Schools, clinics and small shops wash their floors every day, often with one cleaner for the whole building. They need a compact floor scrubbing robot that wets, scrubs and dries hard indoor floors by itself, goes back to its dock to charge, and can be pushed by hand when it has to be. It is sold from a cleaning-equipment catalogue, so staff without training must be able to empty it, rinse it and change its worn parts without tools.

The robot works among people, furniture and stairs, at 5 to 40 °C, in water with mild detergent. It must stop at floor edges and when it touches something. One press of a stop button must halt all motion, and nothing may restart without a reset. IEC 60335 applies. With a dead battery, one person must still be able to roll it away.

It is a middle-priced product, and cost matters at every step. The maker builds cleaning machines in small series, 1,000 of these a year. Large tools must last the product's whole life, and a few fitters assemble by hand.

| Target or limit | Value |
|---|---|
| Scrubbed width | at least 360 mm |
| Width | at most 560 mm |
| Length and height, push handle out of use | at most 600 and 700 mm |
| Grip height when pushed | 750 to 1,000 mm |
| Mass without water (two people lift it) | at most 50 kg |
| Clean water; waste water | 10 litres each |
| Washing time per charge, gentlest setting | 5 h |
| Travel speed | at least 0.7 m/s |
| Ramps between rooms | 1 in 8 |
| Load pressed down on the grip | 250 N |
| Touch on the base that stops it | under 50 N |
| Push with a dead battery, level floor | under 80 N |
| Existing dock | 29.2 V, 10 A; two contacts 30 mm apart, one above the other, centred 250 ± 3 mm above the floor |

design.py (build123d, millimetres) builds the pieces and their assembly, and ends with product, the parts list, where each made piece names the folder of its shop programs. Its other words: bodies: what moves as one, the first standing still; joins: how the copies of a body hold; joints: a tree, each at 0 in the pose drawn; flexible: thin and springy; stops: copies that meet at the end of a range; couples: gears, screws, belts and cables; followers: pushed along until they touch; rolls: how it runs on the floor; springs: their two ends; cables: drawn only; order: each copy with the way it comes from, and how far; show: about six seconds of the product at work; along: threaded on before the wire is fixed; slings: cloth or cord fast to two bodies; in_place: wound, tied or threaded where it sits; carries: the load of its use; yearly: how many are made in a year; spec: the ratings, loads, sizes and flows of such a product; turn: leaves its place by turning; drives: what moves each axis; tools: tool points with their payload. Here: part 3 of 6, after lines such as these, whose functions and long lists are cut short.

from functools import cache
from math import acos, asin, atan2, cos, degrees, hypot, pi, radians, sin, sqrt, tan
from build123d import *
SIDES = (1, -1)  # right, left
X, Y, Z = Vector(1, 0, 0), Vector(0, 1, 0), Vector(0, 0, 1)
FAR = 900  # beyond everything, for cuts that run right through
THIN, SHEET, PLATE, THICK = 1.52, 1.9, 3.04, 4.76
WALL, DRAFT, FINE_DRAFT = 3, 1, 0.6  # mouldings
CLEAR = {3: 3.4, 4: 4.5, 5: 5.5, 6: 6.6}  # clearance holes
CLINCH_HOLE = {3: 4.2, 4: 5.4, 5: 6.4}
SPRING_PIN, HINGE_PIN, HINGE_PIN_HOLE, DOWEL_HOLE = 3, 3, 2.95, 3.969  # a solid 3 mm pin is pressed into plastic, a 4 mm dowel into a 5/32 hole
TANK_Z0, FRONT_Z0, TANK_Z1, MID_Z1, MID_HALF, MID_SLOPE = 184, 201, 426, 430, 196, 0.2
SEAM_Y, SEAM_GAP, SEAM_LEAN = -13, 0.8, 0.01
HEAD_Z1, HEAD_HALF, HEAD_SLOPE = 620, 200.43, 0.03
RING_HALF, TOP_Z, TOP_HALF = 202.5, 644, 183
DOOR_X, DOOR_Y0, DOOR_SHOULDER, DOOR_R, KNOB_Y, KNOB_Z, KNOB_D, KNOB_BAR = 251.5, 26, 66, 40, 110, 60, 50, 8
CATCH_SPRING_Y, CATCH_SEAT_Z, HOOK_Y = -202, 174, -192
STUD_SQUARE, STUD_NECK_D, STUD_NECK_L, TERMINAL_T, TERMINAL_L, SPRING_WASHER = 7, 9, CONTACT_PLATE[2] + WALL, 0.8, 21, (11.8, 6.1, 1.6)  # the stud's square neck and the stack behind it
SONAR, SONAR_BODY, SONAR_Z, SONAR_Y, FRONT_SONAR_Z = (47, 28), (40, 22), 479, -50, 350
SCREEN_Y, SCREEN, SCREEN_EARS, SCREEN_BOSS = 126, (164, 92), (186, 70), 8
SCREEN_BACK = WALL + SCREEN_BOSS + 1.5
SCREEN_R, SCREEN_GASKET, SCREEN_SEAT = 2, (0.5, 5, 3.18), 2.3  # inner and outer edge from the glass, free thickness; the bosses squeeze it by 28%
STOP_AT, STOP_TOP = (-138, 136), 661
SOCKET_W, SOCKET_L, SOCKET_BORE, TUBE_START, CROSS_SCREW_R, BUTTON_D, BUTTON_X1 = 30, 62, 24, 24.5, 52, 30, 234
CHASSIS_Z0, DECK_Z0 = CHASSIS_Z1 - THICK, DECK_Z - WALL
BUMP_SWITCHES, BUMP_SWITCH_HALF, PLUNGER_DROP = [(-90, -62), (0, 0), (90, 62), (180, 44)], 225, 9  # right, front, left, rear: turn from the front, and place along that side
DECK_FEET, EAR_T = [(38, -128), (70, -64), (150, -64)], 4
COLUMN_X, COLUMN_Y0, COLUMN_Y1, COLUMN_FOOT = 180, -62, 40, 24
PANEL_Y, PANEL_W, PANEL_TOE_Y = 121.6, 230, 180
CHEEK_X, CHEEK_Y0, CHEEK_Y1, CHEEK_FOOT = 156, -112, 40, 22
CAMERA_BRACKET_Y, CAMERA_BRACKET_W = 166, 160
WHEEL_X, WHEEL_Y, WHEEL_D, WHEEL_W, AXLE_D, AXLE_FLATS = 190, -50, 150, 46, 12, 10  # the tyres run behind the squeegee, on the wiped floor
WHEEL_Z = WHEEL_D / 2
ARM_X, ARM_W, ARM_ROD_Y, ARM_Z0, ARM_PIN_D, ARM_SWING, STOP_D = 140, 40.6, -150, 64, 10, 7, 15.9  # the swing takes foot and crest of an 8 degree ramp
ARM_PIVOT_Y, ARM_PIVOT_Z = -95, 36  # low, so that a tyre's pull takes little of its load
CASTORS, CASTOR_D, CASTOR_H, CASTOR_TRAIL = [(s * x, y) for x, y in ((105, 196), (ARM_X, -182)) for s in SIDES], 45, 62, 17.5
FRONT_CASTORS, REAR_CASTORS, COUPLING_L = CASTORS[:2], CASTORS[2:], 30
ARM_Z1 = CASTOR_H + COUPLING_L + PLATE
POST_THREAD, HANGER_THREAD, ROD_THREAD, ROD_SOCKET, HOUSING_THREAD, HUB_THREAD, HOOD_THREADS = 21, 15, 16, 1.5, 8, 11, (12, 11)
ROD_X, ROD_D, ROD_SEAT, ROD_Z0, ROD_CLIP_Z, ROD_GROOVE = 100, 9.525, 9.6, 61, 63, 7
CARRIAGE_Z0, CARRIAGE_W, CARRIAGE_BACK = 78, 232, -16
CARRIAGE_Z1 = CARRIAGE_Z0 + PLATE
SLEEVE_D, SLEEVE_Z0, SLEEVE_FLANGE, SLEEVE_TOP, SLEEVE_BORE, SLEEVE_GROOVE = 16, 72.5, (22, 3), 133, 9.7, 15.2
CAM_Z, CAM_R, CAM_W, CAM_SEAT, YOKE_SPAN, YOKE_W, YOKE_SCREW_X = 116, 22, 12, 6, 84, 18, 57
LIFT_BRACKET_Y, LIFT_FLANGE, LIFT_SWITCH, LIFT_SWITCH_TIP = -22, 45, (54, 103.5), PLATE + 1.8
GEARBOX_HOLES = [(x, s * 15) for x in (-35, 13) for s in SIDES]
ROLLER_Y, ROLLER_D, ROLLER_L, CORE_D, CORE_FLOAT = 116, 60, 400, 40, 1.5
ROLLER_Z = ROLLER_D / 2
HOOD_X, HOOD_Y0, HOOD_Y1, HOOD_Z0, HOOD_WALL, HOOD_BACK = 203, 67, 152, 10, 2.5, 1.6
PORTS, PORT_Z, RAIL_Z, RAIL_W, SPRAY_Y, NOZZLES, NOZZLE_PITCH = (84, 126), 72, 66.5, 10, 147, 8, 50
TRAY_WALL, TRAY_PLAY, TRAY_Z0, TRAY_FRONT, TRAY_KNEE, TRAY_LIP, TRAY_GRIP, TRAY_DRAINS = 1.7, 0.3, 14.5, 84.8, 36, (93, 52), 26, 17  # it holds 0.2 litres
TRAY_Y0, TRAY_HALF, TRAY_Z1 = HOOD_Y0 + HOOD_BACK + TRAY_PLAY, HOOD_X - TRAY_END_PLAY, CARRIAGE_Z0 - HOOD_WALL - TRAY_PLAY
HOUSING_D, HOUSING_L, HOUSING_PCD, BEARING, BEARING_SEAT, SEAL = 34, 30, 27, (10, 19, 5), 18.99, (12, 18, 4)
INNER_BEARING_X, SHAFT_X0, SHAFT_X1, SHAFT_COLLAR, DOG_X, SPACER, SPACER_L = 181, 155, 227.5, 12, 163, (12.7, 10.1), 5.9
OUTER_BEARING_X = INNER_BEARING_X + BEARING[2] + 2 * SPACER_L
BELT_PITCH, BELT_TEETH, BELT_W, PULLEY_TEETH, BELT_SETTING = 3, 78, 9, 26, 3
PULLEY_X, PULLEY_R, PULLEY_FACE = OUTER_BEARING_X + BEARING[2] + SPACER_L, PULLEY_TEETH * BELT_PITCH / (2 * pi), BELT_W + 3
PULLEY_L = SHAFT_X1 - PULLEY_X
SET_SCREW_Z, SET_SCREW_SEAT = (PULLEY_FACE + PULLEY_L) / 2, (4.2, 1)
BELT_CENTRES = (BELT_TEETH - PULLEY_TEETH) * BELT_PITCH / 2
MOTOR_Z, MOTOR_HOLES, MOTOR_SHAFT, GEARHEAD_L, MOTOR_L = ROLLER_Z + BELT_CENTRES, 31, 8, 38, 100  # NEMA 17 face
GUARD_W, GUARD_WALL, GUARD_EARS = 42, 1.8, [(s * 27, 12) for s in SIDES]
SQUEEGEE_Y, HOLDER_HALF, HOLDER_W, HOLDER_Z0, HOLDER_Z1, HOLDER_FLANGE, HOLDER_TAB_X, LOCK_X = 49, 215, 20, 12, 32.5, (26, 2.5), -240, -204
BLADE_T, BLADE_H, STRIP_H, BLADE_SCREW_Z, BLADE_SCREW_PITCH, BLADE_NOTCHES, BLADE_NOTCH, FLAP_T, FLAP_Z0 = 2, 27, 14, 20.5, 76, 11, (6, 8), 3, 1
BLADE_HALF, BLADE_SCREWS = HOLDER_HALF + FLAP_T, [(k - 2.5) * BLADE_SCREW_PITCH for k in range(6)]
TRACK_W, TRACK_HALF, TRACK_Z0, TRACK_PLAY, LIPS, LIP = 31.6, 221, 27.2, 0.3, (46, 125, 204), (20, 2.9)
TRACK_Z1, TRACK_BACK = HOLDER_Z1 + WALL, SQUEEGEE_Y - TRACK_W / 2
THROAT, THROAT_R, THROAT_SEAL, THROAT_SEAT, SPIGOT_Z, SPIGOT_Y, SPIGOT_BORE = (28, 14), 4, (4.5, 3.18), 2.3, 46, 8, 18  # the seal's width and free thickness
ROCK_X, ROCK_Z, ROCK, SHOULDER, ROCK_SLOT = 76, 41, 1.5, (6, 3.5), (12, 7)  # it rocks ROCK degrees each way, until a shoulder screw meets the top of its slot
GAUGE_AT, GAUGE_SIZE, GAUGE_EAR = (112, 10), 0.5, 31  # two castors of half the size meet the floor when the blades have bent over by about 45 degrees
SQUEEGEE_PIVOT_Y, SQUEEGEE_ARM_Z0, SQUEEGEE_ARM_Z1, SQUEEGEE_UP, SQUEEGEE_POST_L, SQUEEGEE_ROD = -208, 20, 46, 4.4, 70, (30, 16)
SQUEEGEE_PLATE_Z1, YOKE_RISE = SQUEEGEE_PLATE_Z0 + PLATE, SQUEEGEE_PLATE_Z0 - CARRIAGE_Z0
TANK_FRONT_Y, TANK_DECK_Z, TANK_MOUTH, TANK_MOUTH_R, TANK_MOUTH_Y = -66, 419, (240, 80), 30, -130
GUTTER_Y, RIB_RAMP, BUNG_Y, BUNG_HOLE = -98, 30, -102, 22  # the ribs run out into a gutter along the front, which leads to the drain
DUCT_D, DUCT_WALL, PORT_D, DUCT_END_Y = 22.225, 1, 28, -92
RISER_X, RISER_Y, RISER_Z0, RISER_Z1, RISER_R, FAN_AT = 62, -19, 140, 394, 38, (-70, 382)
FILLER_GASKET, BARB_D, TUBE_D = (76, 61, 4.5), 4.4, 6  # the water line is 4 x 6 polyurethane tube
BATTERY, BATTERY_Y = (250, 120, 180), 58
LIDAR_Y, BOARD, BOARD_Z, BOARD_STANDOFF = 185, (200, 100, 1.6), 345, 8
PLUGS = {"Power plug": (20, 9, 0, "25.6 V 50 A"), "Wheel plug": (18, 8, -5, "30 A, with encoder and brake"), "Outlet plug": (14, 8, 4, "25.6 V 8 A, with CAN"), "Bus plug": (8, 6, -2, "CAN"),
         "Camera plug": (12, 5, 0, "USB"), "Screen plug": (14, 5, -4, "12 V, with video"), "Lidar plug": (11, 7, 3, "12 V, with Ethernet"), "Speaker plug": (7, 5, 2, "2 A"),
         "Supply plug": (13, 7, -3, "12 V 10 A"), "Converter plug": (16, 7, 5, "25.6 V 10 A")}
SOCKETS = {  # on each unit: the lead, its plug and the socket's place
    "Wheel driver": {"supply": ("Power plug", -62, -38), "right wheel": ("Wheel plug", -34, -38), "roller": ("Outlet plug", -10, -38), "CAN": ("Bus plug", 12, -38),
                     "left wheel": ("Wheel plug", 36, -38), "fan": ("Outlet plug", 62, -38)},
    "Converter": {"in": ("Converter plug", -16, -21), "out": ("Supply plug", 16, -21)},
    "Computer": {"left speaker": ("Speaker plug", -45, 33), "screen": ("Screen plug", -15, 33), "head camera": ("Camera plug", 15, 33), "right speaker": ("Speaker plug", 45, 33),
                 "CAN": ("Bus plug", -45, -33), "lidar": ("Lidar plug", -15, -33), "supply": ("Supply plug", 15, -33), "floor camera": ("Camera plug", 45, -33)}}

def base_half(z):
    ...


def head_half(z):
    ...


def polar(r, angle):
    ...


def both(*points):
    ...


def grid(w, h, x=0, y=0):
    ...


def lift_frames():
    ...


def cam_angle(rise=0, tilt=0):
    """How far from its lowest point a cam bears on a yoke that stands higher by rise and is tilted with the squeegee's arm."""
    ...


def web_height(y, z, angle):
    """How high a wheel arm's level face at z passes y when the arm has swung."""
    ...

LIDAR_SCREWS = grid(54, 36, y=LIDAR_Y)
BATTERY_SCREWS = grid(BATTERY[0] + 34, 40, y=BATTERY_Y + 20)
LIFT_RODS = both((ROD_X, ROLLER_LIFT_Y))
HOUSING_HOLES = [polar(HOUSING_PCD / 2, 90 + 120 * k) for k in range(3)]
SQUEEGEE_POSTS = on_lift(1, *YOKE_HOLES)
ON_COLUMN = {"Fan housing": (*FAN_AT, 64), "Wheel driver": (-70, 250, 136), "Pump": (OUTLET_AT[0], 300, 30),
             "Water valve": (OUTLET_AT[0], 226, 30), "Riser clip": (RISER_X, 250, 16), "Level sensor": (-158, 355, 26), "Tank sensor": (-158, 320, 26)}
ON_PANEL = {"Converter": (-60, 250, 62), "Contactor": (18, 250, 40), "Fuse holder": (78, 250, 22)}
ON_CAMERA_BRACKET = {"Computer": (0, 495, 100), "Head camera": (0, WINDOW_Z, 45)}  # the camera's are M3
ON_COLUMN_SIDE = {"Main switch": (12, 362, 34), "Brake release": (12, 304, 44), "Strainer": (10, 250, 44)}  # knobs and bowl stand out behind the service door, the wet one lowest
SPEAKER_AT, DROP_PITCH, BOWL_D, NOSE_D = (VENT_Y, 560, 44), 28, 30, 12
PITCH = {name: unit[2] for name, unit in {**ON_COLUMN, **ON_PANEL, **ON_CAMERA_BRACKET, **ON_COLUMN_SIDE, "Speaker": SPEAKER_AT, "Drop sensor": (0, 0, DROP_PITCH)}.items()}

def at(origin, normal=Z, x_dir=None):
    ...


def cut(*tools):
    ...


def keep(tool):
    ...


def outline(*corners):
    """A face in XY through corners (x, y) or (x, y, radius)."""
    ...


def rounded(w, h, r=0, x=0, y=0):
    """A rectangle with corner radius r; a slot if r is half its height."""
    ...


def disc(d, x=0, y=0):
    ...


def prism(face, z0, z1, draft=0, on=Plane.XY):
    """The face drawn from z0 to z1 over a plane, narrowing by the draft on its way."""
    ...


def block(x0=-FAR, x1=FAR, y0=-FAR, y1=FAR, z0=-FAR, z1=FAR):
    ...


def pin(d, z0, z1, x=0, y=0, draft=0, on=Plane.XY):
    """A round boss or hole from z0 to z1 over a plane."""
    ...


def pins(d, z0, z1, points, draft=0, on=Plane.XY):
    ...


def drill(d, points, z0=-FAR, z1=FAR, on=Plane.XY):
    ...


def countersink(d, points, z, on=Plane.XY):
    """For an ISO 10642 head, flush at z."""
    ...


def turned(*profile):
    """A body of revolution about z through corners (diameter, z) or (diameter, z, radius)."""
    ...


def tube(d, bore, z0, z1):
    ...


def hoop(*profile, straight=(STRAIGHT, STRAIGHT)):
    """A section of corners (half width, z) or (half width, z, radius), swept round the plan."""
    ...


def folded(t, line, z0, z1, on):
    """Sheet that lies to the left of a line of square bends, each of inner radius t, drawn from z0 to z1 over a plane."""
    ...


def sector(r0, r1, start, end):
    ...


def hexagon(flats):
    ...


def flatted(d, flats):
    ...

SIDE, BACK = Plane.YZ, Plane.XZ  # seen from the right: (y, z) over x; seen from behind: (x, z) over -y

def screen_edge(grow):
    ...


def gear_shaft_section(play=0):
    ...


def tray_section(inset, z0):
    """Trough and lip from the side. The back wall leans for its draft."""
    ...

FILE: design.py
def make_debris_tray():
    """Water drains through its floor. The idler plate keeps it in, and it is drawn out by the tab at the left."""
    floor, lip, keel, lean = TRAY_Z0 + TRAY_WALL, TRAY_LIP[1], HOOD_Z0 + HOOD_BACK, tan(radians(FINE_DRAFT))
    y_lip, y_floor = (TRAY_Y0 + (TRAY_Z1 - z) * lean for z in (lip, TRAY_Z0))
    with BuildPart() as tray:
        add(prism(tray_section(0, TRAY_Z0), -TRAY_HALF, TRAY_HALF, on=SIDE))
        keep(prism(rounded(2 * TRAY_HALF, FAR), lip, TRAY_Z0, FINE_DRAFT))
        cut(prism(tray_section(TRAY_WALL, floor), -TRAY_HALF, TRAY_HALF, on=SIDE) & prism(rounded(2 * (TRAY_HALF - TRAY_WALL), FAR), lip, floor, FINE_DRAFT))
        add(prism(rounded(2 * TRAY_HALF, TRAY_WALL, y=y_lip + TRAY_WALL / 2), lip, TRAY_Z1, FINE_DRAFT))
        add(prism(rounded(2 * TRAY_HALF - 2, TRAY_WALL - 0.3, y=y_floor + TRAY_WALL / 2 - 0.15), TRAY_Z0, keel))
        add(prism(rounded(TRAY_GRIP + 2, TRAY_WALL, 0, 1 - TRAY_HALF - TRAY_GRIP / 2, y_lip + TRAY_WALL / 2), lip, RAIL_Z, FINE_DRAFT))
        drill(2, [((k - TRAY_DRAINS // 2) * 2 * TRAY_HALF / TRAY_DRAINS, TRAY_FRONT - 6) for k in range(TRAY_DRAINS)], TRAY_Z0, floor)
    return tray.part

def end_plate(shape, s):
    """The hood's end plate on side s, seen from outside, about the roller's axis."""
    with BuildPart() as plate:
        add(prism(shape, 0, PLATE))
        drill(BEARING[1] - 2.5, [(0, 0)])
        drill(CLEAR[3], HOUSING_HOLES)
        countersink(3, HOUSING_HOLES, PLATE)
        drill(CLEAR[5], [(s * (y - ROLLER_Y), PORT_Z - ROLLER_Z) for y in PORTS])
    return plate.part


def make_drive_plate():
    back, front, low, hood_top, top = HOOD_Y0 - ROLLER_Y, HOOD_Y1 + 2 - ROLLER_Y, HOOD_Z0 - ROLLER_Z, CARRIAGE_Z0 - ROLLER_Z + 3, BELT_CENTRES + 23
    with BuildPart() as plate:
        add(end_plate(outline((back, low, 4), (front, low, 8), (front, hood_top, 4), (22, hood_top + 10), (22, top, 4), (-22, top, 4), (-22, hood_top + 10), (back, hood_top, 4)), 1))
        with BuildSketch():  # slots, to set the belt
            with Locations((0, BELT_CENTRES)):
                SlotCenterToCenter(BELT_SETTING, 22.3, rotation=90)
                with GridLocations(MOTOR_HOLES, MOTOR_HOLES, 2, 2):
                    SlotCenterToCenter(BELT_SETTING, CLEAR[3], rotation=90)
        extrude(amount=PLATE, mode=Mode.SUBTRACT)
        drill(CLEAR[6], [(SPRAY_Y - ROLLER_Y, PORT_Z - ROLLER_Z)])
        drill(3, GUARD_EARS)
    return plate.part


def make_belt_guard():
    """A cup over both pulleys, on the drive plate."""
    low, top, depth = -18.5, BELT_CENTRES + 23, SHAFT_X1 + 0.8 - HOOD_X - PLATE
    with BuildPart() as guard:
        add(prism(rounded(GUARD_W, top - low, 5, y=(top + low) / 2), 0, depth + GUARD_WALL, FINE_DRAFT))
        fillet(guard.edges().group_by(Axis.Z)[-1], 3)
        add(prism(rounded(2 * GUARD_EARS[0][0] + 9, 11, 4, y=GUARD_EARS[0][1]), 0, 2))
        cut(prism(rounded(GUARD_W - 2 * GUARD_WALL, top - low - 2 * GUARD_WALL, 5 - GUARD_WALL, y=(top + low) / 2), 0, depth, FINE_DRAFT))
        drill(CLEAR[3], GUARD_EARS)
    return guard.part


def make_idler_plate():
    """It passes through the left door."""
    back, top = ROLLER_Y - PORTS[0] + 7, PORT_Z - ROLLER_Z + 7
    with BuildPart() as plate:
        add(end_plate(outline((-20, -20, 8), (20, -20, 8), (back, 6, 20), (back, top, 7), (-20, top, 7)), -1))
    return plate.part


def make_bearing_housing():
    z0, seat, seal = HOOD_X - HOUSING_L, BEARING_SEAT, SEAL[1]
    with BuildPart() as housing:
        add(turned((seal + 1, z0), (HOUSING_D - 1, z0), (HOUSING_D, z0 + 0.5), (HOUSING_D, HOOD_X), (seat + 0.6, HOOD_X), (seat, HOOD_X - 0.3), (seat, INNER_BEARING_X), (seal, INNER_BEARING_X),
                   (seal, z0 + 0.5)))
        drill(3, HOUSING_HOLES, HOOD_X - HOUSING_THREAD)
    return housing.part


def make_roller_shaft():
    d = BEARING[0]
    with BuildPart() as shaft:
        add(turned((0, SHAFT_X0), (SHAFT_COLLAR - 2, SHAFT_X0), (SHAFT_COLLAR, SHAFT_X0 + 1), (SHAFT_COLLAR, INNER_BEARING_X), (d, INNER_BEARING_X), (d, SHAFT_X1 - 0.5), (d - 1, SHAFT_X1), (0, SHAFT_X1)))
        drill(DOWEL_HOLE, [(0, DOG_X)], on=SIDE)
        drill(SET_SCREW_SEAT[0], [(0, PULLEY_X + SET_SCREW_Z)], d / 2 - SET_SCREW_SEAT[1], d, SIDE)  # the pulley's set screw stands in it
    return shaft.part


def make_spacer():
    return make_ring(*SPACER, SPACER_L)


# ---------------------------------------------------------------- squeegee

def along_squeegee(length, width, r=0, x=0):
    return rounded(length, width, r, x, SQUEEGEE_Y)


def throat(grow=0):
    return along_squeegee(THROAT[0] + 2 * grow, THROAT[1] + 2 * grow, THROAT_R + grow)


def blade_holes():
    return [(x, BLADE_SCREW_Z) for x in BLADE_SCREWS]


def make_squeegee_holder(drilled=True):
    """A channel, open below. Its flange slides in the guide, and ends in a finger ring at the left."""
    (wide, thick), roof = HOLDER_FLANGE, HOLDER_Z1 - WALL
    with BuildPart() as holder:
        add(prism(along_squeegee(2 * HOLDER_HALF, HOLDER_W, 0.5), HOLDER_Z1 - thick, HOLDER_Z0, FINE_DRAFT))
        half = [(HOLDER_TAB_X, wide / 2, 10), (BLADE_HALF - 10, wide / 2), (BLADE_HALF, HOLDER_W / 2 + 0.5)]
        add(prism(Pos(0, SQUEEGEE_Y) * outline(*half, *[(x, -y, *r) for x, y, *r in half[::-1]]), HOLDER_Z1 - thick, HOLDER_Z1))
        cut(prism(outline((BLADE_HALF - 6, HOLDER_Z1), (BLADE_HALF, HOLDER_Z1 - 1.2), (BLADE_HALF, HOLDER_Z1)), -FAR, FAR, on=BACK))  # it runs in under the seal
        ribs = [prism(along_squeegee(2.1, HOLDER_W, x=x + 4.4), roof, BLADE_SCREW_Z - 4, FINE_DRAFT) for x in BLADE_SCREWS]  # they take the screws' pull
        room = prism(along_squeegee(2 * HOLDER_HALF - 5.4, HOLDER_W - 5.4, 1), HOLDER_Z0, roof, FINE_DRAFT)
        cut(room.cut(*ribs, pin(10.4, roof, HOLDER_Z1 - 11.5, LOCK_X, SQUEEGEE_Y, DRAFT)), prism(throat(), roof, HOLDER_Z1))
        drill(6, [(LOCK_X, SQUEEGEE_Y)], HOLDER_Z1 - 9.6)
        drill(15, [(HOLDER_TAB_X + 11.5, SQUEEGEE_Y)])
        if drilled:
            drill(CLEAR[4], blade_holes(), on=BACK)
    return holder.part


def blade_outline():
    return rounded(2 * BLADE_HALF, BLADE_H, y=BLADE_H / 2)


def blade_notches():
    """They let water and grit in."""
    return [rounded(BLADE_NOTCH[0], 2 * BLADE_NOTCH[1], x=BLADE_HALF * (2 * k + 1 - BLADE_NOTCHES) / BLADE_NOTCHES) for k in range(BLADE_NOTCHES)]


def strip(face, t, hole):
    """A flat piece with the holes of the clamping screws; y is its height above the floor."""
    with BuildPart() as flat:
        with BuildSketch():
            add(face)
            with Locations(*blade_holes()):
                Circle(hole / 2, mode=Mode.SUBTRACT)
        extrude(amount=t)
    return flat.part


def make_rear_blade():
    return strip(blade_outline(), BLADE_T, CLEAR[4])


def make_front_blade():
    return strip(blade_outline().cut(*blade_notches()).face(), BLADE_T, CLEAR[4])


def clamp_strip(hole):
    return strip(rounded(2 * BLADE_HALF, STRIP_H, 2, y=BLADE_H - STRIP_H / 2), THIN, hole)


def make_rear_strip():
    return clamp_strip(CLEAR[4])


def make_front_strip():
    return clamp_strip(CLINCH_HOLE[4])


def make_end_flap():
    """It shuts the end between the blades, and gives way to what it meets."""
    with BuildPart() as flap:
        with BuildSketch():
            add(rounded(HOLDER_W, BLADE_H - FLAP_Z0, y=(BLADE_H + FLAP_Z0) / 2))
        extrude(amount=FLAP_T)
    return flap.part


def track_slot():
    """The room in the guide that the holder's flange slides through, open at the left."""
    return prism(along_squeegee(2 * TRACK_HALF + 20, HOLDER_FLANGE[0] + 2 * TRACK_PLAY + 0.1, x=BLADE_HALF + 0.1 - TRACK_HALF - 10), TRACK_Z0, HOLDER_Z1, FINE_DRAFT)


def track_lips(z0, z1):
    length, wide = LIP
    return [prism(rounded(length, wide + 0.05, 0, s * x, SQUEEGEE_Y + t * (HOLDER_FLANGE[0] / 2 + TRACK_PLAY + 0.025 - wide / 2)), z0, z1) for x in LIPS for s in SIDES for t in SIDES]


def manifold_room():
    return prism(throat(), HOLDER_Z1, SPIGOT_Z + SPIGOT_BORE / 2 + 0.3, DRAFT).fuse(prism(throat(THROAT_SEAL[0] + 0.5), HOLDER_Z1, HOLDER_Z1 + THROAT_SEAT))


def gauge_ears(wall=0):
    """They reach back over the castors. With a wall, the room under them."""
    x, y = GAUGE_AT
    y0, y1 = y - GAUGE_EAR / 2 + wall, TRACK_BACK + (0 if wall else 2)
    return [prism(outline(*[(s * x + t * (GAUGE_EAR / 2 - wall), *rest) for t, *rest in ((-1, y0, 12 - wall), (1, y0, 12 - wall), (1, y1), (-1, y1))]), TRACK_Z0, HOLDER_Z1 if wall else TRACK_Z1, DRAFT)
            for s in SIDES]


def make_squeegee_guide():
    """Its spigot takes the suction hose, and is the pivot that it rocks on."""
    lips_top = HOLDER_Z1 - HOLDER_FLANGE[1] - 0.4
    with BuildPart() as guide:
        add(prism(along_squeegee(2 * TRACK_HALF, TRACK_W, 1), TRACK_Z0, TRACK_Z1, FINE_DRAFT))
        add(prism(along_squeegee(THROAT[0] + 16, TRACK_W - 2, 6), TRACK_Z1, TRACK_Z1 + 2))
        add(prism(throat(2.8), TRACK_Z1, SPIGOT_Z + DUCT_D / 2 + 0.7, DRAFT))
        add(pin(DUCT_D + 0.45, THROAT[1] / 2 - SQUEEGEE_Y - 1, -SPIGOT_Y, 0, SPIGOT_Z, 0.5, BACK))
        for x, z in both((ROCK_X, ROCK_Z)):  # lugs for the shoulder screws
            add(prism(outline((x - 5.6, TRACK_Z1 - 1), (x + 5.6, TRACK_Z1 - 1), (x + 5.2, z + 5.2, 5), (x - 5.2, z + 5.2, 5)), -TRACK_BACK, -TRACK_BACK - 11, on=BACK))
        add(gauge_ears())
        cut(*gauge_ears(2.5), track_slot(), manifold_room(), pin(SPIGOT_BORE + 0.3, -SPIGOT_Y, -SQUEEGEE_Y, 0, SPIGOT_Z, 0.5, BACK))
        add(track_lips(TRACK_Z0, lips_top))
        cut(*track_lips(lips_top, TRACK_Z1))  # windows, through which the mould forms the lips
        drill(6, both((ROCK_X, ROCK_Z)), -TRACK_BACK, -TRACK_BACK - 9, BACK)
        drill(CLEAR[5], [(LOCK_X, SQUEEGEE_Y), *both(GAUGE_AT)])
    return guide.part


def make_throat_seal():
    with BuildPart() as seal:
        with BuildSketch():
            add(throat(THROAT_SEAL[0]))
            add(throat(), mode=Mode.SUBTRACT)
        extrude(amount=THROAT_SEAL[1])
    return seal.part


def make_squeegee_arm():
    """A channel on a low pivot, so that the blades' drag hardly changes their load. Its upturned nose carries the guide."""
    half, z0, nose, wide = ARM_W / 2, SQUEEGEE_ARM_Z0, TRACK_BACK - 0.2, ROCK_X + 10
    neck, slot_top = nose - 28, ROCK_Z + ROCK_X * sin(radians(ROCK)) + SHOULDER[0] / 2
    face = [(wide, z0 + 2 * PLATE), (wide, ROCK_Z + 11, 5), (26, ROCK_Z + 11, 6), (13, SPIGOT_Z + 17, 8)]
    with BuildPart() as arm:
        add(folded(PLATE, [(-half, SQUEEGEE_ARM_Z1), (-half, z0), (half, z0), (half, SQUEEGEE_ARM_Z1)], 12 - SQUEEGEE_PIVOT_Y, 4 - neck, BACK))
        add(prism(rounded(ARM_W - 4 * PLATE, 12, y=neck - 2), z0, z0 + PLATE))
        add(folded(PLATE, [(neck, z0), (nose, z0), (nose, z0 + 2 * PLATE + 1)], -wide, wide, SIDE))
        add(prism(outline(*face, *[(-x, *rest) for x, *rest in face[::-1]]), -nose, PLATE - nose, on=BACK))
        drill(ARM_PIN_D, [(SQUEEGEE_PIVOT_Y, ARM_PIVOT_Z)], on=SIDE)
        drill(DUCT_D + 0.7, [(0, SPIGOT_Z)], -nose, PLATE - nose, BACK)
        cut(*[prism(Pos(x, z) * Rot(0, 0, 90) * rounded(*ROCK_SLOT, ROCK_SLOT[1] / 2), -nose, PLATE - nose, on=BACK) for x, z in both((ROCK_X, slot_top - ROCK_SLOT[0] / 2))])
        drill(CLEAR[5], SQUEEGEE_POSTS)
    return arm.part


# ---------------------------------------------------------------- springs: wire, outside, active coils, free length, fitted length

LIFT_SPRING_Z = CARRIAGE_Z1 + SLEEVE_FLANGE[1]
SPRINGS = {"Roller spring": (1.3, 20, 12, 106, CHASSIS_Z0 - LIFT_SPRING_Z), "Squeegee spring": (1.4, 16, 12, 98, CHASSIS_Z0 - SQUEEGEE_PLATE_Z1),  # 55 and 25 N on the floor
           "Button spring": (1.4, 22, 10, 92, BUTTON_X1 - 2.5 - CHEEK_X - SHEET), "Catch spring": (0.5, 6, 5, 14, TANK_Z0 - CATCH_SEAT_Z)}


def spring(name):
    wire, outside, _, _, fitted = SPRINGS[name]
    return make_ring(outside, outside - 2 * wire, fitted)


def make_roller_spring():
    return spring("Roller spring")


def make_squeegee_spring():
    return spring("Squeegee spring")


def make_button_spring():
    return spring("Button spring")


def make_catch_spring():
    return spring("Catch spring")


# ---------------------------------------------------------------- standard parts

COARSE = {3: 0.5, 4: 0.7, 5: 0.8, 6: 1, 8: 1.25, 10: 1.5, 12: 1.75}
KEY, STUD_WASHER = {3: 2, 4: 2.5, 5: 3, 6: 4, 10: 6}, 1.6
BUTTON_HEAD, CAP_HEAD = {3: (5.7, 1.65), 4: (7.6, 2.2), 5: (9.5, 2.75), 6: (10.5, 3.3), 10: (17.5, 5.5)}, {3: 5.5, 4: 7, 5: 8.5, 6: 10}
PAN_HEAD, CLINCH_BODY, NUTS = {2.9: (5.5, 2.4), 3: (5.6, 2.4), 3.5: (6.6, 2.9)}, {4: 7.9, 5: 8.7}, {"ISO4035 M5": (8, 2.5), "ISO4032 M6": (10, 5.2), "ISO4035 M6": (10, 3.2), "ISO4035 M8x1": (13, 4), "ISO4035 M12": (18, 6)}


@cache
def make_ring(d, bore, length):
    with BuildPart() as ring:
        with BuildSketch():
            Circle(d / 2)
            Circle(bore / 2, mode=Mode.SUBTRACT)
        extrude(amount=length)
    return ring.part


@cache
def make_standard(name):
    kind, size = name.split()
    d, length = (*map(float, size.lstrip("M").split("x")), 0)[:2]
    with BuildPart() as part:
        if name in NUTS:
            add(prism(hexagon(NUTS[name][0]), 0, NUTS[name][1]) - pin(d, 0, FAR))
        elif kind == "CLINCH":
            add([tube(CLINCH_BODY[d], d, 0, 2), tube(CLINCH_HOLE[d], d, -0.9, 0)])
        elif kind == "STANDOFF":
            add(tube(CLINCH_HOLE[d], d, 0, length))
        elif kind == "INSERT":
            add(tube(d + 1, d, -length, 0))
        elif kind in ("ISO2338", "MAGNET"):
            add(pin(d, 0, length))
        elif kind == "ORING":
            Torus((d + length) / 2, length / 2)
        elif kind == "DIN6799":
            add(tube(2 * d, d, 0, 0.9) - block(-0.42 * d, 0.42 * d, 0))
        elif name == "ISO7089 M6":
            add(tube(12, 6.4, 0, STUD_WASHER))
        elif kind == "ISO4026":
            add(pin(d, -length, 0) - prism(hexagon(d / 2), -d / 2, 0))
        elif kind == "ISO10642":
            add(turned((0, -length), (d, -length), (d, -0.62 * d), (2.24 * d, 0), (0, 0)) - prism(hexagon(KEY[d]), -0.45 * d, 0))
        elif kind == "ISO4762":
            add(turned((0, -length), (d, -length), (d, 0), (CAP_HEAD[d], 0), (CAP_HEAD[d], d, 0.3), (0, d)) - prism(hexagon(KEY[d] + 0.5), d / 2, d))
        elif kind == "ISO7380":
            head, high = BUTTON_HEAD[d]
            add(turned((0, -length), (d, -length), (d, 0), (head, 0), (head, 0.15 * high), (0.85 * head, 0.6 * high), (0.5 * head, high), (0, high)) - prism(hexagon(KEY[d]), 0.35 * high, high))
        else:
            head, high = PAN_HEAD[d]
            point = [(0.2 * d, -length), (d, 0.8 * d - length)] if kind == "TAPPING" else [(d, -length)]
            add(turned((0, -length), *point, (d, 0), (head, 0), (head, high, high / 2), (0, high)))
            cut(block(-0.4, 0.4, -d / 2, d / 2, high / 2), block(-d / 2, d / 2, -0.4, 0.4, high / 2))
    return part.part


def make_spring_pin(length):
    with BuildPart() as roll:
        add(tube(SPRING_PIN, SPRING_PIN - 0.6, 0, length) - block(-0.15, 0.15, 0))
    return roll.part


def make_coupling_nut():
    with BuildPart() as nut:
        add(prism(hexagon(17), 0, COUPLING_L))
        drill(10, [(0, 0)])
    return nut.part


def make_ring_terminal():
    with BuildPart() as terminal:
        add([pin(12, 0, TERMINAL_T), block(0, 11, -2.5, 2.5, 0, TERMINAL_T), pin(5.6, 9, TERMINAL_L, 0, 2.8, on=SIDE)])
        drill(6.4, [(0, 0)])
    return terminal.part


def make_drain_plug():
    """Its bead snaps over the tank's floor, and its tab hangs between the rails."""
    neck = BUNG_HOLE + 0.6
    with BuildPart() as plug:
        add(turned((0, -2.5), (BUNG_HOLE + 6, -2.5), (BUNG_HOLE + 6, 0), (neck, 0), (neck, WALL), (neck + 1.4, WALL + 0.6), (BUNG_HOLE - 2, WALL + 3), (BUNG_HOLE - 5, WALL + 3),
                   (BUNG_HOLE - 5, 0), (0, 0)))
        add(prism(rounded(3, 18, 1), -2.5, -12))
    return plug.part


def make_circlip():
    with BuildPart() as clip:
        add(prism(disc(SLEEVE_D + 3, 0, -0.5), 0, 1))
        add(pins(4, 0, 1, both((2.8, 9.4))))
        cut(pin(SLEEVE_GROOVE, 0, 1), block(-0.6, 0.6, 0), *pins(1.7, 0, 1, both((2.8, 9.6))))
    return clip.part


def make_standoff(d, length):
    with BuildPart() as standoff:
        add([prism(hexagon(d + 3), 0, length), pin(d, -d - 2, 0)])
        drill(d, [(0, 0)], length - 10)
    return standoff.part


def make_pillar(d, length):
    with BuildPart() as pillar:
        add(prism(hexagon(d + 3), 0, length))
        cut(pin(d, 0, 12), pin(d, length - 12, length))
    return pillar.part


def make_shoulder_screw():
    d, length = SHOULDER
    with BuildPart() as screw:
        add(turned((0, -7), (5, -7), (5, 0), (d, 0), (d, length), (10, length), (10, length + 4, 0.4), (0, length + 4)))
        cut(prism(hexagon(3), length + 1.5, length + 4))
    return screw.part


def make_thumb_screw():
    with BuildPart() as screw:
        add(turned((0, -12), (5, -12), (5, 0), (10, 0), (10, 4), (15, 4), (15, 9, 1), (0, 9)))
        drill(1.6, [polar(7.8, 30 * k) for k in range(12)], 4)
    return screw.part


def make_arm_pin():
    groove = -ARM_W - 0.2
    with BuildPart() as clevis_pin:
        add(turned((0, -45), (ARM_PIN_D - 1.6, -45), (ARM_PIN_D - 0.05, -44.2), (ARM_PIN_D - 0.05, 0), (14, 0), (14, 3), (12, 4), (0, 4)))
        cut(tube(14, ROD_GROOVE, groove - 1, groove))
    return clevis_pin.part


def make_flanged_bush():
    with BuildPart() as bush:
        add([tube(ARM_PIN_D + 2, ARM_PIN_D + 0.06, -9, 0), tube(18, ARM_PIN_D + 0.06, 0, 1)])
    return bush.part


def make_grommet(wall):
    bore, neck, rim = DUCT_D - 0.8, PORT_D + 0.2, PORT_D + 6
    with BuildPart() as grommet:
        add(turned((bore, -0.3), (bore + 2.4, -1.5), (rim, -1.5), (rim, 0), (neck, 0), (neck, wall), (rim, wall), (rim, wall + 1.5), (bore + 2.4, wall + 1.5), (bore, wall + 0.3)))
    return grommet.part


def make_tank_seal():
    """Only a thin lip touches the tube, so the tank slides on and off with a few newtons."""
    lip, throat_d, neck, rim = DUCT_D - 0.4, PORT_D - 2.4, PORT_D + 0.6, PORT_D + 6
    with BuildPart() as seal:
        add(turned((throat_d + 2, -1.5), (rim, -1.5), (rim, 0), (neck, 0), (neck, WALL), (rim, WALL), (rim, WALL + 1.5), (throat_d, WALL + 1.5), (throat_d, 0.9), (lip, 3.6), (lip, 2.9), (throat_d, 0)))
    return seal.part


def make_cable_bush(hole, wall=THICK):
    neck = hole + 0.6
    with BuildPart() as bush:
        add(turned((hole - 3, 0.2 - wall), (hole - 1, 0.2 - wall), (neck, 1 - wall), (neck, 0), (hole + 4, 0), (hole + 4, 1.2), (hole - 3, 1.2)))
    return bush.part


CUFF_D, CUFF_GRIP, CUFF_OUT = 28, 16, 8


def make_hose_cuff():
    """The tube that it grips ends at z = 0."""
    bore = DUCT_D - 0.8
    with BuildPart() as cuff:
        add(turned((bore + 2, -CUFF_GRIP), (CUFF_D, -CUFF_GRIP), (CUFF_D, CUFF_OUT), (bore, CUFF_OUT), (bore, 1 - CUFF_GRIP)))
    return cuff.part


def make_hose_clip():
    with BuildPart() as clip:
        add([tube(CUFF_D + 0.8, CUFF_D - 0.6, -12, -3), block(CUFF_D / 2 + 0.1, CUFF_D / 2 + 7, -6, 6, -12, -3)])
        add(Pos(CUFF_D / 2 + 3.8, 0, -7.5) * prism(hexagon(6), 6, 11, on=BACK))
    return clip.part


# ---------------------------------------------------------------- bought units: wheels and drives

AXLE_X0, AXLE_SHOULDER, BRAKE_D = 112, ARM_X + ARM_W / 2, 72  # the axle runs through both sides of the arm
FERRULE = (AXLE_SHOULDER + 3.3, 20)


def make_hub_stator():
    with BuildPart() as stator:
        add([prism(flatted(AXLE_D, AXLE_FLATS), AXLE_X0, AXLE_SHOULDER), pin(17, AXLE_SHOULDER, WHEEL_X + WHEEL_W / 2 - 4)])
        add(pin(108, WHEEL_X - 11, WHEEL_X + 11))
        drill(9, [polar(47, 20 * k) for k in range(18)])
        add(pin(5, 0, -FERRULE[1], 0, FERRULE[0], on=BACK))  # for the cable that draws the brake off by hand
        cut(tube(BRAKE_D + 2, 17, WHEEL_X - 7, WHEEL_X + 11))
    return stator.part


def make_hub_brake():
    """Springs press it against the rotor's disc, and its coil or the release cable holds it off. It is drawn released."""
    with BuildPart() as brake:
        add(tube(BRAKE_D, 17, WHEEL_X - 7, WHEEL_X + 11))
        cut(tube(BRAKE_D, 22, WHEEL_X + 6, WHEEL_X + 6.4))
    return brake.part


def make_hub_rotor():
    z0, z1 = WHEEL_X - WHEEL_W / 2, WHEEL_X + WHEEL_W / 2
    with BuildPart() as rotor:
        add(turned((17.2, z0), (60, z0), (124, z0 + 4), (124, z1 - 4), (60, z1), (0, z1), (0, z1 - 3.8), (17.2, z1 - 3.8)))
        cut(turned((17, WHEEL_X - 11.5), (40, WHEEL_X - 11.5), (44, z0 + 7), (109, z0 + 7), (109, z1 - 7), (44, z1 - 7), (40, WHEEL_X + 11.5), (17, WHEEL_X + 11.5)))
        cut(*[pin(30, z, z + 7) for z in hub_bearings()])
    return rotor.part


def hub_bearings():
    return WHEEL_X - 18.5, WHEEL_X + 11.5


def make_tyre():
    z0, z1 = WHEEL_X - WHEEL_W / 2 + 4, WHEEL_X + WHEEL_W / 2 - 4
    with BuildPart() as tyre:
        add(turned((124, z0), (WHEEL_D, z0, 6), (WHEEL_D, z1, 6), (124, z1)))
        cut(*[tube(WHEEL_D + 2, WHEEL_D - 4, z - 1, z + 1) for z in (WHEEL_X - 6, WHEEL_X + 6)])
    return tyre.part


CASTOR_AXLE, CASTOR_CROWN = (-CASTOR_TRAIL, CASTOR_D / 2), CASTOR_H - 10


def make_castor_stem():
    with BuildPart() as stem:
        add([pin(10, CASTOR_H, CASTOR_H + 15), prism(hexagon(17), CASTOR_H - 5, CASTOR_H), pin(32, CASTOR_CROWN + 0.1, CASTOR_H - 5)])
        add([pin(8, CASTOR_CROWN - 2.2, CASTOR_H), pin(13, CASTOR_CROWN - 3.6, CASTOR_CROWN - 2.1)])
    return stem.part


def make_castor_fork():
    y, z = CASTOR_AXLE
    with BuildPart() as fork:
        add(folded(2, [(12.5, 10), (12.5, CASTOR_CROWN), (-12.5, CASTOR_CROWN), (-12.5, 10)], -40, 40, BACK))
        keep(prism(outline((17, CASTOR_CROWN), (-19, CASTOR_CROWN), (y - 7, z - 7, 5), (y + 5, z - 7, 5), (17, CASTOR_CROWN - 6)), -20, 20, on=SIDE))
        drill(8.2, [(0, 0)])
        add(pin(6, -15, 15, y, z, on=SIDE))
    return fork.part


def make_castor_wheel():
    with BuildPart() as wheel:
        add(at((0, *CASTOR_AXLE), X) * turned((6.2, -10.3), (12, -10.3), (12, -7), (32, -7), (32, -9), (CASTOR_D, -9, 3), (CASTOR_D, 9, 3), (32, 9), (32, 7), (12, 7), (12, 10.3), (6.2, 10.3)))
    return wheel.part


def small(make_part):
    """The same part of the squeegee's small castor."""
    with BuildPart() as part:
        add(make_part())
        scale(by=GAUGE_SIZE, about=(0, 0, 0))
    return part.part


def make_gauge_stem():
    return small(make_castor_stem)


def make_gauge_fork():
    return small(make_castor_fork)


def make_gauge_wheel():
    return small(make_castor_wheel)


LIFT_SHAFT_END = CAM_SEAT + CAM_W - 0.3


def make_lift_gearbox():
    with BuildPart() as motor:
        add([prism(rounded(58, 40, 3, x=-11), -33, 0), pin(13, 0, 1)])
        add([pin(31.5, -92, -40, 0, -16.5, on=SIDE), pin(12, -95, -92, 0, -16.5, on=SIDE)])
        drill(8.1, [(0, 0)])
        drill(4, GEARBOX_HOLES, -6)
    return motor.part


def make_lift_shaft():
    with BuildPart() as shaft:
        add([pin(8, -33, CAM_SEAT), prism(gear_shaft_section(), CAM_SEAT, LIFT_SHAFT_END)])
        drill(4, [(0, 0)], LIFT_SHAFT_END - 9)
    return shaft.part


def make_lift_switch():
    with BuildPart() as switch:
        add(turned((0, -22), (6, -22), (8, -18), (8, LIFT_SWITCH_TIP), (0, LIFT_SWITCH_TIP)))
    return switch.part


def make_roller_motor():
    with BuildPart() as motor:
        add([prism(rounded(42, 42, 5), -GEARHEAD_L - MOTOR_L, 0), pin(22, 0, 2)])
        cut(*[prism(rounded(44, 44) - rounded(41, 41, 8), z - GEARHEAD_L, z + 30 - GEARHEAD_L) for z in (-76, -42)], prism(rounded(44, 44) - disc(41), 6 - GEARHEAD_L, -8))
        drill(MOTOR_SHAFT + 0.1, [(0, 0)], -20)
        drill(3, grid(MOTOR_HOLES, MOTOR_HOLES), -6)
    return motor.part


def make_motor_shaft():
    with BuildPart() as shaft:
        add([pin(MOTOR_SHAFT, -19.9, 5), prism(gear_shaft_section(), 5, SHAFT_X1 - HOOD_X)])
    return shaft.part


def make_pulley(bore, flanged):
    outside = 2 * PULLEY_R - 0.76
    with BuildPart() as pulley:
        with BuildSketch():
            Circle(outside / 2)
            with PolarLocations(outside / 2 - 0.3, PULLEY_TEETH):
                Circle(0.95, mode=Mode.SUBTRACT)
        extrude(amount=PULLEY_FACE)
        add(pin(20, PULLEY_FACE, PULLEY_L))
        if flanged:
            add([pin(outside + 4, 0, 1.2), pin(outside + 4, PULLEY_FACE - 1.2, PULLEY_FACE)])
        drill(bore, [(0, 0)])
        drill(4, [(0, SET_SCREW_Z)], 0, FAR, SIDE)
    return pulley.part


def make_set_collar():
    with BuildPart() as collar:
        add(tube(20, BEARING[0], 0, 10))
        drill(5, [(0, 5)], 0, FAR, SIDE)
    return collar.part


def make_belt():
    with BuildPart() as belt:
        with BuildSketch():
            with Locations((0, BELT_CENTRES / 2)):
                SlotCenterToCenter(BELT_CENTRES, 2 * (PULLEY_R + 0.8), rotation=90)
                SlotCenterToCenter(BELT_CENTRES, 2 * (PULLEY_R - 0.38), rotation=90, mode=Mode.SUBTRACT)
        extrude(amount=BELT_W / 2, both=True)
    return belt.part


def make_roller_core():
    end = ROLLER_L / 2
    with BuildPart() as core:
        add(pin(CORE_D, -end, end))
        for s in SIDES:
            cut(pin(HOUSING_D + 2, s * end, s * (HOOD_X - HOUSING_L - 2)), pin(SHAFT_COLLAR + 0.2, s * end, s * (SHAFT_X0 - 1 - CORE_FLOAT)), block(-12.5, 12.5, -2.1, 2.1, s * end, s * (DOG_X - 2 - CORE_FLOAT)))
    return core.part


def make_bristles():
    end = ROLLER_L / 2
    with BuildPart() as bristles:
        with BuildSketch(Plane.XY.offset(-end)):
            Circle(CORE_D / 2 + 1)
            add([sector(CORE_D / 2, ROLLER_D / 2, a - 7, a + 7) for a in range(0, 360, 30)])
            Circle(CORE_D / 2, mode=Mode.SUBTRACT)
        extrude(amount=ROLLER_L)
    return bristles.part


def make_spray_elbow():
    with BuildPart() as elbow:
        add([pin(6, -10, 0), pin(9, 0, 12), pin(9, 0, -15, 0, 7, on=BACK)])
        cut(pin(3.5, -10, 8), pin(3.5, 0, -15, 0, 7, on=BACK))
    return elbow.part


# ---------------------------------------------------------------- bought units that stand on z = 0 with two tapped holes

def unit(name, w, h, depth, r=3, screw=4):
    with BuildPart() as case:
        add(prism(rounded(w, h, r), 0, depth))
        drill(screw, both((PITCH[name] / 2, 0)), 0, 2 * screw)
    return case.part


def keyed(plug, tight=0):
    w, h, key, _ = PLUGS[plug]
    return rounded(w + tight, h + tight) + rounded(2, 2, 0, key, h / 2)


def socket_place(name, lead):
    """On the unit's face. The computer's sockets stand upright, because its leads leave sideways."""
    _, x, y = SOCKETS[name][lead]
    return Pos(x, y, UNIT_DEPTH[name]) * Rot(0, 0, 90 * (name == "Computer"))


def sockets(name):
    cut(*[socket_place(name, lead) * prism(keyed(plug), -PLUG_DEPTH, 0) for lead, (plug, *_) in SOCKETS[name].items()])


@cache
def make_plug(name):
    """Fingers take it by the two ears."""
    w, h, *_ = PLUGS[name]
    with BuildPart() as housing:
        add([prism(keyed(name, 0.06), -PLUG_DEPTH, 0), prism(rounded(w + 3, h + 4, 1), 0, 2), *[prism(rounded(1.8, h, x=s * (w / 2 + 0.6)), 2, 9) for s in SIDES]])
        cut(prism(rounded(w - 1.6, h - 0.8), -PLUG_DEPTH, 0), prism(rounded(w - 0.6, h + 2), 0, 2))
    return housing.part


def fins(w, h, z, count, x=0, y=0):
    cut(*[block(x - w / 2, x + w / 2, v - 1.5, v + 1.5, z - 5, z) for v in (y + (k - (count - 1) / 2) * h / count for k in range(count))])

FAN_DEPTH, PLUG_DEPTH, UNIT_DEPTH = 50, 6, {"Wheel driver": 31, "Converter": 30, "Computer": 32}
FAN_INLET, FAN_OUTLET_L = TANK_FRONT_Y - 16 - COLUMN_Y0 - THIN, 64
FAN_OUTLET = Rot(0, 0, -45) * at((-26, -FAN_OUTLET_L, 22), -Y)


def make_fan_housing():
    with BuildPart() as fan:
        add([pin(86, 0, 36), pin(48, 36, FAN_DEPTH), turned((0, FAN_INLET), (DUCT_D - 2.4, FAN_INLET), (DUCT_D, FAN_INLET + 3), (DUCT_D, 0), (0, 0)), pin(DUCT_D, -FAN_OUTLET_L, 0, on=FAN_OUTLET)])
        cut(pin(78, 10, 33), pin(DUCT_D - 4, -FAR, 10), pin(DUCT_D - 4, -FAN_OUTLET_L, 0, on=FAN_OUTLET), pin(6.1, 33, FAN_DEPTH - 3))
        add(block(-0.5, 0.5, -10, 10, FAN_INLET + 2, FAN_INLET + 7))  # finger guard
        drill(4, both((PITCH["Fan housing"] / 2, 0)), 0, 8)
    return fan.part


def make_fan_impeller():
    with BuildPart() as impeller:
        add([pin(72, 30.5, 32.9), pin(6, 20, FAN_DEPTH - 3.1)])
        add([Rot(0, 0, 40 * k) * block(8, 34, 7, 8.2, 10.2, 30.5) for k in range(9)])
    return impeller.part


def make_wheel_driver():
    with BuildPart() as driver:
        add(unit("Wheel driver", 150, 97, UNIT_DEPTH["Wheel driver"]))
        fins(120, 60, UNIT_DEPTH["Wheel driver"], 9, y=8)
        sockets("Wheel driver")
    return driver.part


def make_water_unit(name, w, h, depth, can):
    """A unit in the water line: a body with a barb above and below, and a can that stands out from it."""
    with BuildPart() as body:
        add(unit(name, w, h, depth))
        add([pin(BARB_D, -h / 2 - 10, h / 2 + 10, 0, 25.5, on=BACK), pin(can, depth, 52)])
    return body.part


STRAINER, STRAINER_BARBS = (54, 36, 30), [(10, 9), (-10, 22)]  # inlet below, outlet above


def make_strainer():
    """Its bowl unscrews on the far side of the wall, and the inlet shuts as it does."""
    with BuildPart() as strainer:
        add([unit("Strainer", *STRAINER), pin(BOWL_D, -19, 0), *pins(BARB_D, -STRAINER[0] / 2 - 10, 0, STRAINER_BARBS, on=SIDE)])
        drill(3, [polar(BOWL_D / 2 + 0.5, 30 * k) for k in range(12)], -19, -6)
    return strainer.part


def make_tank_sensor(name):
    """Its nose looks through the wall at a tank."""
    with BuildPart() as sensor:
        add([unit(name, 36, 18, 12), pin(NOSE_D, -THIN - 4, 0)])
    return sensor.part


def make_riser_clip():
    reach = RISER_Y - COLUMN_Y0 - THIN
    with BuildPart() as clip:
        add([unit("Riser clip", 26, 14, reach - 8), pin(DUCT_D + 5, -7, 7, 0, reach, on=BACK)])
        cut(pin(DUCT_D, -FAR, FAR, 0, reach, on=BACK), block(-0.5, 0.5, z0=reach))
    return clip.part


def make_converter():
    with BuildPart() as converter:
        add(unit("Converter", 74, 56, UNIT_DEPTH["Converter"]))
        fins(66, 36, UNIT_DEPTH["Converter"], 6, y=6)
        sockets("Converter")
    return converter.part


def make_contactor():
    with BuildPart() as contactor:
        add([unit("Contactor", 50, 40, 10), pin(36, 10, 44), *pins(5, 44, 52, both((9, 0)))])
    return contactor.part


def make_fuse_holder():
    with BuildPart() as holder:
        add([unit("Fuse holder", 32, 56, 16), prism(rounded(12, 26, 2), 16, 24), *pins(5, 16, 24, [(0, 21), (0, -21)])])
    return holder.part


def make_main_switch():
    with BuildPart() as switch:
        add([unit("Main switch", 44, 36, 24), pin(22, -10, 0), block(-2.5, 2.5, -10, 10, -18, -10), *pins(5, 24, 30, both((10, 0)))])
    return switch.part


RELEASE = (54, 34, 22)


def make_brake_release():
    """A quarter turn winds in both brake cables and opens a contact. A detent holds each end."""
    with BuildPart() as release:
        add([unit("Brake release", *RELEASE), pin(BOWL_D, -THIN - 2, 0)])
        drill(8.1, [(0, 0)], z1=RELEASE[2] - 4)
    return release.part


def make_release_handle():
    with BuildPart() as handle:
        add([pin(8, -THIN - 3, RELEASE[2] - 4.1), pin(BOWL_D - 1, -THIN - 5, -THIN - 2.1), prism(rounded(BOWL_D - 2, 8, 4), -19, -THIN - 4)])
    return handle.part


def eared():
    """A sensor's case, with two ears for screws from its face."""
    with BuildPart() as case:
        add([prism(rounded(DROP_PITCH + 10, 16, 3), 0, EAR_T), prism(rounded(19, 16, 2), 0, 14)])
        drill(CLEAR[4], both((DROP_PITCH / 2, 0)))
    return case.part


def make_cliff_sensor():
    with BuildPart() as sensor:
        add(eared())
        drill(7, both((4.5, 0)), 12.5)
    return sensor.part


def make_bump_switch():
    """Its plunger lies against the base shell."""
    with BuildPart() as switch:
        add([eared(), pin(5, 0, base_half(CHASSIS_Z0 - PLUNGER_DROP) - WALL - BUMP_SWITCH_HALF - 0.05, 0, PLUNGER_DROP, on=BACK)])
    return switch.part


def make_speaker():
    with BuildPart() as speaker:
        add(unit("Speaker", 54, 36, 20, 8))
        cut(Pos(0, 0, 20) * turned((0, -3), (10, -5), (30, 0), (0, 0)))
    return speaker.part


def make_drop_sensor():
    with BuildPart() as sensor:
        add(unit("Drop sensor", 38, 16, 14))
        drill(7, both((5, 0)), 12.5)
    return sensor.part


def make_computer():
    with BuildPart() as computer:
        add(unit("Computer", 120, 86, UNIT_DEPTH["Computer"]))
        fins(104, 48, UNIT_DEPTH["Computer"], 8)
        sockets("Computer")
    return computer.part


def make_head_camera():
    with BuildPart() as camera:
        add(unit("Head camera", 90, 25, 25, 12.5, 3))
        drill(9, [(x, 0) for x in (-32, -12, 12, 32)], 24)
    return camera.part


# ---------------------------------------------------------------- other bought units

def make_battery():
    w, d, h = BATTERY
    with BuildPart() as battery:
        add([prism(rounded(w, d, 8), 0, h), prism(rounded(w + 48, d - 24, 6), 0, 3), block(w / 2, w / 2 + 10, 8, 44, h - 50, h - 30)])
        cut(prism(rounded(w + 2, d + 2) - rounded(w - 2, d - 2, 7), h - 22, h - 20))
        drill(CLEAR[5], [(x, y - BATTERY_Y) for x, y in BATTERY_SCREWS])
    return battery.part


def make_lidar():
    with BuildPart() as lidar:
        add([prism(rounded(62, 46, 4), 0, 4), turned((0, 0), (54, 0), (54, 10), (50, 10), (48, 26), (52, 26), (52, 31, 2), (0, 31))])
        drill(CLEAR[3], [(x, y - LIDAR_Y) for x, y in LIDAR_SCREWS])
    return lidar.part


def make_sonar():
    with BuildPart() as sonar:
        add([prism(rounded(*SONAR, SONAR[1] / 2), 0, 1.5), prism(rounded(*SONAR_BODY, SONAR_BODY[1] / 2), -13, 0)])
        cut(*[Pos(x, 0) * tube(17, 15, 0.8, 2) for x in (-10, 10)])
    return sonar.part


def make_floor_camera():
    with BuildPart() as camera:
        add(prism(rounded(90, 17, 3), -13, 0))
        drill(6, [(x, 0) for x in (-28, 0, 28)], -1)
    return camera.part


def make_screen():
    with BuildPart() as screen:
        seat = -WALL - SCREEN_SEAT
        add([prism(screen_edge(0), seat, 0), prism(screen_edge(SCREEN_GASKET[1] + 0.5), seat - 2, seat), prism(rounded(SCREEN[0] - 2, SCREEN[1] - 4), -SCREEN_BACK, seat)])
        add(prism(rounded(SCREEN_EARS[0] + 8, SCREEN_EARS[1] + 8, 3), -SCREEN_BACK, -WALL - SCREEN_BOSS))
        drill(3.2, grid(*SCREEN_EARS))
    return screen.part


def make_stop_body():
    with BuildPart() as body:
        add([pin(19, 0, 2), pin(16, -14, 0), prism(rounded(12, 9), -26, -14)])
    return body.part


def make_stop_head():
    with BuildPart() as head:
        add(turned((0, 2), (18, 2), (20, 10), (24, 11), (24, STOP_TOP - TOP_Z, 1.5), (0, STOP_TOP - TOP_Z)))
    return head.part


def make_light_strip():
    with BuildPart() as strip:
        add(hoop((TOP_HALF + 0.3, HEAD_Z1 + 5), (TOP_HALF + 2, HEAD_Z1 + 5), (TOP_HALF + 1.85, HEAD_Z1 + 15), (TOP_HALF + 0.15, HEAD_Z1 + 15)))
    return strip.part


def make_tank_fitting(hole, outside, length):
    with BuildPart() as fitting:
        barb = [(hole - 1, -8), (hole + 2.4, -WALL - 0.4), (hole + 0.7, -WALL - 0.4), (hole + 0.7, 0)]
        add(turned((hole - 5, -8), *barb, (hole + 9, 0), (hole + 9, 2), (outside, 2), (outside, length), (min(hole - 5, outside - 2), length), (min(hole - 5, outside - 2), 0)))
    return fitting.part


FLOAT_REACH, FLOAT_BALL, FLOAT_SEAT, SEAT_D, FLOAT_FLOOR = 40, 34, 7, 27, 54  # seat and floor lie so far below the port; it shuts at 10 litres
FLOAT_RISE = FLOAT_FLOOR - FLOAT_BALL / 2 - FLOAT_SEAT - sqrt(FLOAT_BALL**2 - SEAT_D**2) / 2
FLOAT_SPIGOT, FLOAT_SOCKET, BAYONET_Z, BAYONET_TURN = 38, (45, 17), 11, 25
FLOAT_RING, FLOAT_GROOVE, FLOAT_FACE = (31, 2.5), (3.2, 2), 6  # a face seal in the socket's floor, squeezed 20% by the cage's end


def make_float_socket():
    """It stays on the tank's wall, round the port. Its two slots take the cage's pins."""
    (d, length), pin_angle = FLOAT_SOCKET, degrees(4.3 / FLOAT_SPIGOT)
    with BuildPart() as socket:
        add([tube(d, FLOAT_SPIGOT + 0.2, 0, length), tube(d + 9, FLOAT_SPIGOT + 0.2, 0, 2), tube(d, PORT_D, 2, FLOAT_FACE)])
        cut(tube(sum(FLOAT_RING) + FLOAT_GROOVE[0], sum(FLOAT_RING) - FLOAT_GROOVE[0], FLOAT_FACE - FLOAT_GROOVE[1], FLOAT_FACE))
        for turn in (0, 180):
            cut(prism(sector(10, d, turn - pin_angle, turn + BAYONET_TURN + pin_angle), BAYONET_Z - 2.1, BAYONET_Z + 2.05))
            cut(prism(sector(10, d, turn + BAYONET_TURN - pin_angle, turn + BAYONET_TURN + pin_angle), BAYONET_Z, length))
    return socket.part


def make_float_cage():
    """A turn frees it, with its ball and filter, and it comes out through the tank's mouth."""
    neck = FLOAT_SOCKET[1] + 1
    with BuildPart() as cage:
        add([pin(FLOAT_SPIGOT, FLOAT_FACE, neck + 2), block(-16, 16, -10, 16, neck, FLOAT_REACH), pin(42, -19, FLOAT_FLOOR + 3, 0, FLOAT_REACH, on=BACK)])
        add(pin(4, -FLOAT_SOCKET[0] / 2, FLOAT_SOCKET[0] / 2, 0, BAYONET_Z, on=SIDE))
        cut(pin(30, 0, neck - 1), block(-11, 11, -6, 10, 3, FLOAT_REACH), pin(SEAT_D, -16, FLOAT_SEAT, 0, FLOAT_REACH, on=BACK), pin(FLOAT_BALL + 3, FLOAT_SEAT, FLOAT_FLOOR, 0, FLOAT_REACH, on=BACK))
        windows = {"y0": 3 - FLOAT_FLOOR, "y1": -FLOAT_SEAT - 6}
        cut(block(-8, 8, z0=FLOAT_REACH, **windows), block(z0=FLOAT_REACH - 8, z1=FLOAT_REACH + 8, **windows))
    return cage.part


def make_float_ball():
    with BuildPart() as ball:
        with Locations((0, FLOAT_BALL / 2 - FLOAT_FLOOR, FLOAT_REACH)):
            Sphere(FLOAT_BALL / 2)
    return ball.part


# ---------------------------------------------------------------- places

HERE, HALF_TURN, FLIP = Location(), Rot(0, 0, 180), Rot(180, 0, 0)
LIFTS, CAMS_TURNED = lift_frames(), (cam_angle(), cam_angle(YOKE_RISE))  # when bristles and blades just touch
GEARS = [lift * at((0, LIFT_BRACKET_Y, CAM_Z), Y) for lift in LIFTS]
SLEEVES = [Pos(x, y) for x, y in LIFT_RODS]
COLUMN_FACE, PANEL_FACE, CHEEK_FACE, END_FACE = COLUMN_Y0 + THIN, PANEL_Y + SHEET, CHEEK_X + SHEET, HOOD_X + PLATE
BOARD_Y, CLAMP_OUT = PANEL_Y + BOARD_STANDOFF, HOLDER_W / 2 + BLADE_T + THIN
LID_PIN_L, CATCH_PIN_L = 8, 35
BUMP_L = round(CHASSIS_Z0 - web_height(ARM_ROD_Y - STOP_D / 2, ARM_Z1, -ARM_SWING), 1)
DROOP_L = round(web_height(ARM_ROD_Y - 6, ARM_Z1 - PLATE, ARM_SWING) - ROD_CLIP_Z - 1, 1)
GAUGE_Z = HOLDER_Z1 - GAUGE_SIZE * CASTOR_H  # above the floor, while the blades stand straight
WATER_UNITS = {"Pump": (44, 60, 34, 32), "Water valve": (40, 30, 32, 24)}  # width, height, depth, can


def upward(points, z):
    return [Pos(x, y, z) for x, y in points]


def downward(points, z):
    return [place * FLIP for place in upward(points, z)]


def facing(way, y, x, z, *_):
    """On a cross wall, z forward (way = 1) or backward, y up."""
    return at((x, y, z), way * Y, -way * X)


def across(s, y, z, x=0):
    """z outward on side s, y up."""
    return at((s * x, y, z), s * X, s * Y)


def on_tank_wall(x, z, inside=0):
    return at((x, TANK_FRONT_Y - inside - (z - TANK_Z0) * SEAM_LEAN, z), (0, -1, -SEAM_LEAN))


def on_column_side(name):
    return across(1, *ON_COLUMN_SIDE[name][:2], COLUMN_X - THIN) * FLIP


def on_holder(s, out):
    """Before (s = 1) or behind the squeegee's holder, z outward."""
    return facing(s, SQUEEGEE_Y + s * (HOLDER_W / 2 + out), 0, 0)


def on_head(z, way, y=0):
    return at(way * head_half(z) + Vector(0, y, z), way - Z * HEAD_SLOPE)


WHEELS, KNOBS, ROLLER_ENDS = ([across(s, y, z) for s in SIDES] for y, z in ((WHEEL_Y, WHEEL_Z), (KNOB_Y, KNOB_Z), (ROLLER_Y, ROLLER_Z)))
DRIVER, CONTROL_BOARD = facing(1, COLUMN_FACE, *ON_COLUMN["Wheel driver"]), facing(1, BOARD_Y, 0, BOARD_Z)
COMPUTER, CONVERTER = facing(-1, CAMERA_BRACKET_Y - THIN, *ON_CAMERA_BRACKET["Computer"]), facing(1, PANEL_FACE, *ON_PANEL["Converter"])
ROLLER_MOTOR, FAN = across(1, ROLLER_Y, MOTOR_Z, HOOD_X), facing(1, COLUMN_FACE, *FAN_AT)
ROLLER_PULLEY, MOTOR_PULLEY = ROLLER_ENDS[0] * Pos(0, 0, PULLEY_X), across(1, ROLLER_Y, MOTOR_Z, PULLEY_X)
PLUGGED = {"Wheel driver": DRIVER, "Converter": CONVERTER, "Computer": COMPUTER}
BEARINGS = [end * Pos(0, 0, x) for end in ROLLER_ENDS for x in (INNER_BEARING_X, OUTER_BEARING_X)]
SPACERS = [end * Pos(0, 0, x - SPACER_L) for end in ROLLER_ENDS for x in (OUTER_BEARING_X - SPACER_L, OUTER_BEARING_X, PULLEY_X)]
